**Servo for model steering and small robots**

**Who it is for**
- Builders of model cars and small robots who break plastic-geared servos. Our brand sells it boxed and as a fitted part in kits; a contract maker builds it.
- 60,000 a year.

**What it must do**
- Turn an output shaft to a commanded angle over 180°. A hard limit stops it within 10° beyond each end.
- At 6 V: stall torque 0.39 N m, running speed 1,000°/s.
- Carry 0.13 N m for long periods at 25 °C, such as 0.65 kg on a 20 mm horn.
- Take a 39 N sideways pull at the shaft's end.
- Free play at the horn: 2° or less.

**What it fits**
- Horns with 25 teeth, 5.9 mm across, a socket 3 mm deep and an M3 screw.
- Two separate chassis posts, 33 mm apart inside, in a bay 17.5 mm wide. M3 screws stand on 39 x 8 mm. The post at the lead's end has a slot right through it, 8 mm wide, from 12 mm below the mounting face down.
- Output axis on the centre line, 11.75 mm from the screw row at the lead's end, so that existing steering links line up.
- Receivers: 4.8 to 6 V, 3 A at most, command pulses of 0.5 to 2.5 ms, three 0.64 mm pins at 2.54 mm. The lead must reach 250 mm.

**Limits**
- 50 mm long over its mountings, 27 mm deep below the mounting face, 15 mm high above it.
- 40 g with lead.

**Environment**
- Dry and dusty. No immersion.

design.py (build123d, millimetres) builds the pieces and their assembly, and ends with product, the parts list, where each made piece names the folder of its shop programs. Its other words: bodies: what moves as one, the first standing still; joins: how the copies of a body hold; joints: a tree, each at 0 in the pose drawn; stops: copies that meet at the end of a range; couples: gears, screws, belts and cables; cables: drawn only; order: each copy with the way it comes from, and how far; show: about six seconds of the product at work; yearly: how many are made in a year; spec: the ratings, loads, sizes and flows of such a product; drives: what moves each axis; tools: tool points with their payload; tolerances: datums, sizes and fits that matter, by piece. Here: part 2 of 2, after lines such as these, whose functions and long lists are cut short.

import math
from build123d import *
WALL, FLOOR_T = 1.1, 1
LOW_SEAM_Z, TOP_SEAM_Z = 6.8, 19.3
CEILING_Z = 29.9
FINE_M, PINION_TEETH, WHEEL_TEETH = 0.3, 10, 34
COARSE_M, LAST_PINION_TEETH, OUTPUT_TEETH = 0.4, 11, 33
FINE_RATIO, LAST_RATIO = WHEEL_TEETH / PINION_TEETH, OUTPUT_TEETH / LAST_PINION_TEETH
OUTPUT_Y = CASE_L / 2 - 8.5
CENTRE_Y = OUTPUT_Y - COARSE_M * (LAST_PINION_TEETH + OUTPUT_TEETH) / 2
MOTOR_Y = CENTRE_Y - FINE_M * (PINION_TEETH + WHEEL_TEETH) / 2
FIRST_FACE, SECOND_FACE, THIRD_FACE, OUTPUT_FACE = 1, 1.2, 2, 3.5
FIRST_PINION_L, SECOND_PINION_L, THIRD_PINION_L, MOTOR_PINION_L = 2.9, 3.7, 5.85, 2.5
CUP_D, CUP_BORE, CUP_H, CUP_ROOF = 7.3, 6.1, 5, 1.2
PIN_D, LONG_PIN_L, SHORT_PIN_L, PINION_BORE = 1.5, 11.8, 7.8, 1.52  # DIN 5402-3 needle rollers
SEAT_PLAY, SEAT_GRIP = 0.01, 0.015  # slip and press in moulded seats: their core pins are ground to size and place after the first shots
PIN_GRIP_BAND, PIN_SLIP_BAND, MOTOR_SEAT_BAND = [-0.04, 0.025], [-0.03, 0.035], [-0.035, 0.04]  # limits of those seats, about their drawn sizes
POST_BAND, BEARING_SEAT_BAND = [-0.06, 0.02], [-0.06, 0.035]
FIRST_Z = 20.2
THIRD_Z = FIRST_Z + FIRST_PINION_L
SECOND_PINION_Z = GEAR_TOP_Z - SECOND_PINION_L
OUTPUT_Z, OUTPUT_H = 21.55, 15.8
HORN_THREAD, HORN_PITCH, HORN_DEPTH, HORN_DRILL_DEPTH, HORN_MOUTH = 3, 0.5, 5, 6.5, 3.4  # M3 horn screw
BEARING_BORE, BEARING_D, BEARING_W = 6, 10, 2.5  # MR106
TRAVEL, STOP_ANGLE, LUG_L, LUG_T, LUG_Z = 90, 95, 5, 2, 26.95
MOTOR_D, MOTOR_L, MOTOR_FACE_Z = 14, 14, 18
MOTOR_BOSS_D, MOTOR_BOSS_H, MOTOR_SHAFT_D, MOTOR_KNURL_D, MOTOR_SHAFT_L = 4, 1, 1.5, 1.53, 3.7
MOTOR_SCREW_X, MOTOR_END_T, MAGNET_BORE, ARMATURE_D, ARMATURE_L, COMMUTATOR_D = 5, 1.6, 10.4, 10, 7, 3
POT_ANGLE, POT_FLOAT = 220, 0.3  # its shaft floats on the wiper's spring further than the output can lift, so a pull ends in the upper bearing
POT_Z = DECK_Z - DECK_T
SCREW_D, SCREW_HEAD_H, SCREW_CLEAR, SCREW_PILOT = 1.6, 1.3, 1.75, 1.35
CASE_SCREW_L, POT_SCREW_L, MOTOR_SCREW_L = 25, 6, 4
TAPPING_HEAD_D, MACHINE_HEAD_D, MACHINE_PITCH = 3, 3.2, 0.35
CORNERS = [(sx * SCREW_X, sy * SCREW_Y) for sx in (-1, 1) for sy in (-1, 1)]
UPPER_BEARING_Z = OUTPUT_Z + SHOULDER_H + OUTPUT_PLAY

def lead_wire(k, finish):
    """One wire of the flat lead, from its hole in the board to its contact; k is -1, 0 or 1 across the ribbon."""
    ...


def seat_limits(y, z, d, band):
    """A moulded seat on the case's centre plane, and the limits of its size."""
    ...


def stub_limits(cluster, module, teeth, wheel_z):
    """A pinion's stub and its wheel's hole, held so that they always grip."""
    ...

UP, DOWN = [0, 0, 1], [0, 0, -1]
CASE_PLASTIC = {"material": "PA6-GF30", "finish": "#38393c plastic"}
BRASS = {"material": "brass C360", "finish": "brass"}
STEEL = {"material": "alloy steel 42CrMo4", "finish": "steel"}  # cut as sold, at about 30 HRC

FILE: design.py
# A bearing's balls and cage are drawn with its outer ring
BEARING = {"bought": "ball bearing MR106, 6 x 10 x 2.5", "material": "bearing steel 100Cr6", "finish": "steel"}
# The motor's magnets, plastic end cap, brushes and windings are drawn with its two steel pieces, and its knurl plain
MOTOR = {"bought": "brushed DC can motor 14 x 14, rare-earth magnets, 6 V, 24000 rpm, stall 6.7 mN m at 3 A, knurled shaft"}
ROLLER = {"material": "bearing steel 100Cr6", "finish": "steel"}
POT = {"bought": f"servo potentiometer 5k linear, {POT_ANGLE} degrees, with long legs"}
PLUG_UNIT = {"bought": "JR servo lead 300 mm, 26 AWG, with its DC supply and signal plug 6 V 3 A, 3 sockets at 2.54"}

product = {
    "name": "Metal-gear hobby servo",
    "yearly": 60000,
    "pieces": {
        "Middle case": {"folder": "middle_case", **CASE_PLASTIC},
        "Top cover": {"folder": "top_cover", **CASE_PLASTIC},
        "Bottom cover": {"folder": "bottom_cover", **CASE_PLASTIC},
        "Output gear": {"folder": "output_gear", **BRASS},
        "First wheel": {"folder": "first_wheel", **BRASS},
        "Second wheel": {"folder": "second_wheel", **BRASS},
        "Third wheel": {"folder": "third_wheel", **BRASS},
        "Motor pinion": {"folder": "motor_pinion", **BRASS},
        "First pinion": {"folder": "first_pinion", **STEEL},
        "Second pinion": {"folder": "second_pinion", **STEEL},
        "Third pinion": {"folder": "third_pinion", **STEEL},
        "Coupling": {"folder": "coupling", "material": "acetal (POM)", "finish": "white plastic"},
        "Control board": {"folder": "control_board", "material": "FR4", "finish": "green plastic"},
        "Grommet": {"folder": "grommet", "material": "rubber NBR", "finish": "black rubber"},
        "Top label": {"folder": "top_label", "material": "PET", "finish": "#444547 plastic"},
        "Inspection sticker": {"folder": "inspection_sticker", "material": "PET", "finish": "white plastic"},
        "Case screw": {"bought": f"TAPPING {SCREW_D}x{CASE_SCREW_L}", "finish": "nickel"},
        "Potentiometer screw": {"bought": f"TAPPING {SCREW_D}x{POT_SCREW_L}"},
        "Motor screw": {"bought": f"ISO7045 M{SCREW_D}x{MOTOR_SCREW_L}"},  # bought with a locking patch
        "Centre pin": {"bought": f"hardened needle roller DIN 5402-3, {PIN_D} x {LONG_PIN_L}", **ROLLER},
        "Tower pin": {"bought": f"hardened needle roller DIN 5402-3, {PIN_D} x {SHORT_PIN_L}", **ROLLER},
        "Stop pin": {"bought": f"hardened needle roller DIN 5402-3, {PIN_D} x {SHORT_PIN_L}", **ROLLER},
        "Bearing inner ring": {**BEARING, "grams": 0.2},
        "Bearing outer ring": {**BEARING, "grams": 0.4},
        "Motor can": {**MOTOR, "material": "steel", "finish": "zinc steel", "grams": 6.5,
                      "threads": [{"male": False, "d": SCREW_D, "pitch": MACHINE_PITCH, "from": [s * MOTOR_SCREW_X, 0, 0], "to": [s * MOTOR_SCREW_X, 0, -MOTOR_END_T]} for s in (-1, 1)]},
        "Motor rotor": {**MOTOR, "material": "steel", "finish": "copper", "grams": 3.5},
        "Potentiometer body": {**POT, "material": "PBT-GF30", "finish": "black plastic", "grams": 0.8},
        "Potentiometer shaft": {**POT, "material": "brass", "finish": "brass", "grams": 0.6},
        "Plug housing": {**PLUG_UNIT, "material": "PA6", "finish": "black plastic", "grams": 0.2},
        "Plug contact": {**PLUG_UNIT, "material": "phosphor bronze", "finish": "gold", "grams": 0.1},
    },
    "bodies": {
        "case": ["Middle case-1"],
        "output": ["Output gear-1", "Stop pin-1", "Coupling-1", "Potentiometer shaft-1", "Bearing outer ring-1", "Bearing inner ring-2"],
        "third cluster": ["Third wheel-1", "Third pinion-1"],
        "second cluster": ["Second wheel-1", "Second pinion-1"],
        "first cluster": ["First wheel-1", "First pinion-1"],
        "rotor": ["Motor rotor-1", "Motor pinion-1"],
    },
    "joins": [
        ["Centre pin-1", "Middle case-1", "press"],
        ["Tower pin-1", "Middle case-1", "press"],
        ["First pinion-1", "First wheel-1", "press"],
        ["Second pinion-1", "Second wheel-1", "press"],
        ["Third pinion-1", "Third wheel-1", "press"],
        ["Motor rotor-1", "Motor pinion-1", "press"],
        ["Stop pin-1", "Output gear-1", "press"],
        ["Coupling-1", "Output gear-1", "press"],
        ["Potentiometer shaft-1", "Coupling-1", "press"],
        ["Bearing outer ring-1", "Output gear-1", "press"],
        ["Bearing outer ring-2", "Top cover-1", "press"],
        ["Control board-1", "Motor can-1", "solder"],
        ["Control board-1", "Potentiometer body-1", "solder"],
        ["Top label-1", "Top cover-1", "glue"],
        ["Inspection sticker-1", "Middle case-1", "glue"],
    ],
    "tolerances": {
        "Middle case": {"features": [
            seat_limits(CENTRE_Y, TOP_SEAM_Z, PIN_D - SEAT_GRIP, PIN_GRIP_BAND),
            seat_limits(MOTOR_Y, SECOND_PINION_Z - WALL, PIN_D - SEAT_GRIP, PIN_GRIP_BAND),
            seat_limits(MOTOR_Y, POT_Z, MOTOR_BOSS_D + SEAT_PLAY, MOTOR_SEAT_BAND),
            seat_limits(OUTPUT_Y, OUTPUT_Z + BEARING_W / 2, BEARING_BORE - SEAT_PLAY, POST_BAND)]},
        "Top cover": {"features": [
            seat_limits(CENTRE_Y, CEILING_Z, PIN_D + SEAT_PLAY, PIN_SLIP_BAND),
            seat_limits(OUTPUT_Y, UPPER_BEARING_Z + BEARING_W / 2, BEARING_D - SEAT_GRIP, BEARING_SEAT_BAND)]},
        **stub_limits("First", FINE_M, PINION_TEETH, FIRST_FACE / 2),
        **stub_limits("Second", FINE_M, PINION_TEETH, CUP_H - CUP_ROOF / 2),
        **stub_limits("Third", COARSE_M, LAST_PINION_TEETH, THIRD_FACE / 2),
    },
    # The output's range is the controller's; the stops lie beyond it, and the potentiometer's own ends beyond them.
    "joints": [
        {"name": "output", "type": "hinge", "on": "case", "moves": "output", "at": [0, OUTPUT_Y, UPPER_BEARING_Z], "axis": UP, "range": [-TRAVEL, TRAVEL]},
        {"name": "third cluster", "type": "hinge", "on": "case", "moves": "third cluster", "at": [0, CENTRE_Y, THIRD_Z + THIRD_PINION_L / 2], "axis": UP},
        {"name": "second cluster", "type": "hinge", "on": "case", "moves": "second cluster", "at": [0, MOTOR_Y, SECOND_PINION_Z + SECOND_PINION_L / 2], "axis": UP},
        {"name": "first cluster", "type": "hinge", "on": "case", "moves": "first cluster", "at": [0, CENTRE_Y, FIRST_Z + FIRST_PINION_L / 2], "axis": UP},
        {"name": "rotor", "type": "hinge", "on": "case", "moves": "rotor", "at": [0, MOTOR_Y, MOTOR_FACE_Z], "axis": UP},
    ],
    "stops": [{"joint": "output", "at": side * STOP_ANGLE, "between": ["Stop pin-1", "Top cover-1"]} for side in (-1, 1)],
    "couples": [
        {"follows": "third cluster", "drive": "output", "ratio": -LAST_RATIO, "between": ["Third pinion-1", "Output gear-1"]},
        {"follows": "second cluster", "drive": "third cluster", "ratio": -FINE_RATIO, "between": ["Second pinion-1", "Third wheel-1"]},
        {"follows": "first cluster", "drive": "second cluster", "ratio": -FINE_RATIO, "between": ["First pinion-1", "Second wheel-1"]},
        {"follows": "rotor", "drive": "first cluster", "ratio": -FINE_RATIO, "between": ["Motor pinion-1", "First wheel-1"]},
    ],
    "drives": [{"joint": "output", "by": ["Motor can-1", "Motor rotor-1"], "rated": 0.13, "peak": 0.39, "speed": 1000, "brake": False}],
    # The payload hangs on the user's 20 mm horn, where it asks the rated 0.13 N m; it stands on the shaft's end here
    "tools": [{"on": "Output gear-1", "at": [0, OUTPUT_Y, OUTPUT_Z + OUTPUT_H], "payload_kg": 0.65}],
    # Supply rail: 4.8 to 6 V from the receiver by the red and brown wires (3 A) to J1; 0.35 A running, 2.4 A at stall and on reversal.
    # Logic rail: 3.3 V, 10 mA, from the regulator U2; it feeds the controller U1, the thermistor R3 and the potentiometer.
    # Motor: the bridge Q1 to Q4 (4 A), with dead time and a brake state by its drivers U3 and U4 (4 to 12.6 V); the motor's tabs are soldered into the board at M1.
    # Potentiometer: its legs are soldered into the board at RV1; its wiper goes to the controller's converter.
    # Command: pulses of 0.5 to 2.5 ms by the orange wire. There is no holding brake, fan or stop button; the plug cuts the supply.
    "cables": [lead_wire(-1, "#f7a528 plastic"), lead_wire(0, "#e8382c plastic"), lead_wire(1, "#6b3426 plastic")],
    "order": [
        # The bare case stands on an anvil that backs its deck; the centre pin is pressed through the first cluster
        {"put": ["Middle case-1"]},
        {"group": "first cluster", "steps": [{"put": ["First wheel-1"]}, {"put": ["First pinion-1"], "from": UP, "travel": 5}]},
        {"put": ["@first cluster"], "from": [1, 0, 0], "travel": 20},
        {"put": ["Centre pin-1", "Tower pin-1"], "from": UP, "travel": 15},
        # The electrics; nothing is loose while the case is turned. The motor may stand either way round: the controller learns its polarity
        {"group": "motor", "steps": [{"put": ["Motor can-1", "Motor rotor-1"]}, {"put": ["Motor pinion-1"], "from": UP, "travel": 5}]},
        {"put": ["@motor"], "from": DOWN, "travel": 20},
        {"put": ["Motor screw-1", "Motor screw-2"], "from": UP, "travel": 15},
        {"put": ["Potentiometer body-1", "Potentiometer shaft-1"], "from": DOWN, "travel": 25},
        {"put": ["Potentiometer screw-1"], "from": DOWN, "travel": 20},
        # The grommet is threaded onto the lead, and the lead is soldered to the board, before these three go in
        {"put": ["Grommet-1"], "from": DOWN, "travel": 10},
        {"put": ["Plug housing-1", "Plug contact-1", "Plug contact-2", "Plug contact-3"], "from": UP, "travel": 40},
        {"put": ["Control board-1"], "from": DOWN, "travel": 10},  # tabs and legs are soldered from the open side
        # The rest of the train, all from above
        {"group": "output", "steps": [
            {"put": ["Output gear-1"]},
            {"put": ["Stop pin-1"], "from": [0, 1, 0], "travel": 10},
            {"put": ["Coupling-1"], "from": DOWN, "travel": 8},
            {"put": ["Bearing outer ring-1", "Bearing inner ring-1"], "from": DOWN, "travel": 5}]},
        {"put": ["@output"], "from": UP, "travel": 15},  # flats and stop pin along the case: the potentiometer lies so only at its centre
        {"group": "second cluster", "steps": [{"put": ["Second wheel-1"]}, {"put": ["Second pinion-1"], "from": UP, "travel": 5}]},
        {"put": ["@second cluster"], "from": UP, "travel": 20},
        {"group": "third cluster", "steps": [{"put": ["Third wheel-1"]}, {"put": ["Third pinion-1"], "from": DOWN, "travel": 5}]},
        {"put": ["@third cluster"], "from": UP, "travel": 20},
        {"group": "top cover", "steps": [{"put": ["Top cover-1"]}, {"put": ["Bearing outer ring-2", "Bearing inner ring-2"], "from": DOWN, "travel": 15}]},
        {"put": ["@top cover"], "from": UP, "travel": 20},  # it finds the journal, then the dowels, then the pins
        {"put": ["Bottom cover-1"], "from": DOWN, "travel": 12},
        {"put": [f"Case screw-{k + 1}" for k in range(len(CORNERS))], "from": DOWN, "travel": 30},
        # On the tester's first 1.5 ms pulse the servo creeps to both stops and stores its neutral, scale and polarity; then it is labelled
        {"put": ["Top label-1"], "from": UP, "travel": 10},
        {"put": ["Inspection sticker-1"], "from": [0, -1, 0], "travel": 10},
    ],
    "show": [
        {"move": {"output": TRAVEL}, "seconds": 1.2},
        {"move": {"output": -TRAVEL}, "seconds": 2},
        {"move": {"output": TRAVEL / 2}, "seconds": 1.2},
        {"move": {"output": -TRAVEL / 2}, "seconds": 0.8},
        {"move": {"output": 0}, "seconds": 0.8},
    ],
    # The loads are the stall torque, and the pull that it gives on a 10 mm horn.
    "spec": {"grams": 34, "volts": 6, "mates": [["Output gear-1", f"M{HORN_THREAD}"]], "loads": [
        {"joint": "output", "newton_metres": 0.39}, {"on": "Output gear-1", "newtons": 39, "way": [1, 0, 0], "at": [0, OUTPUT_Y, OUTPUT_Z + OUTPUT_H]}]},
}
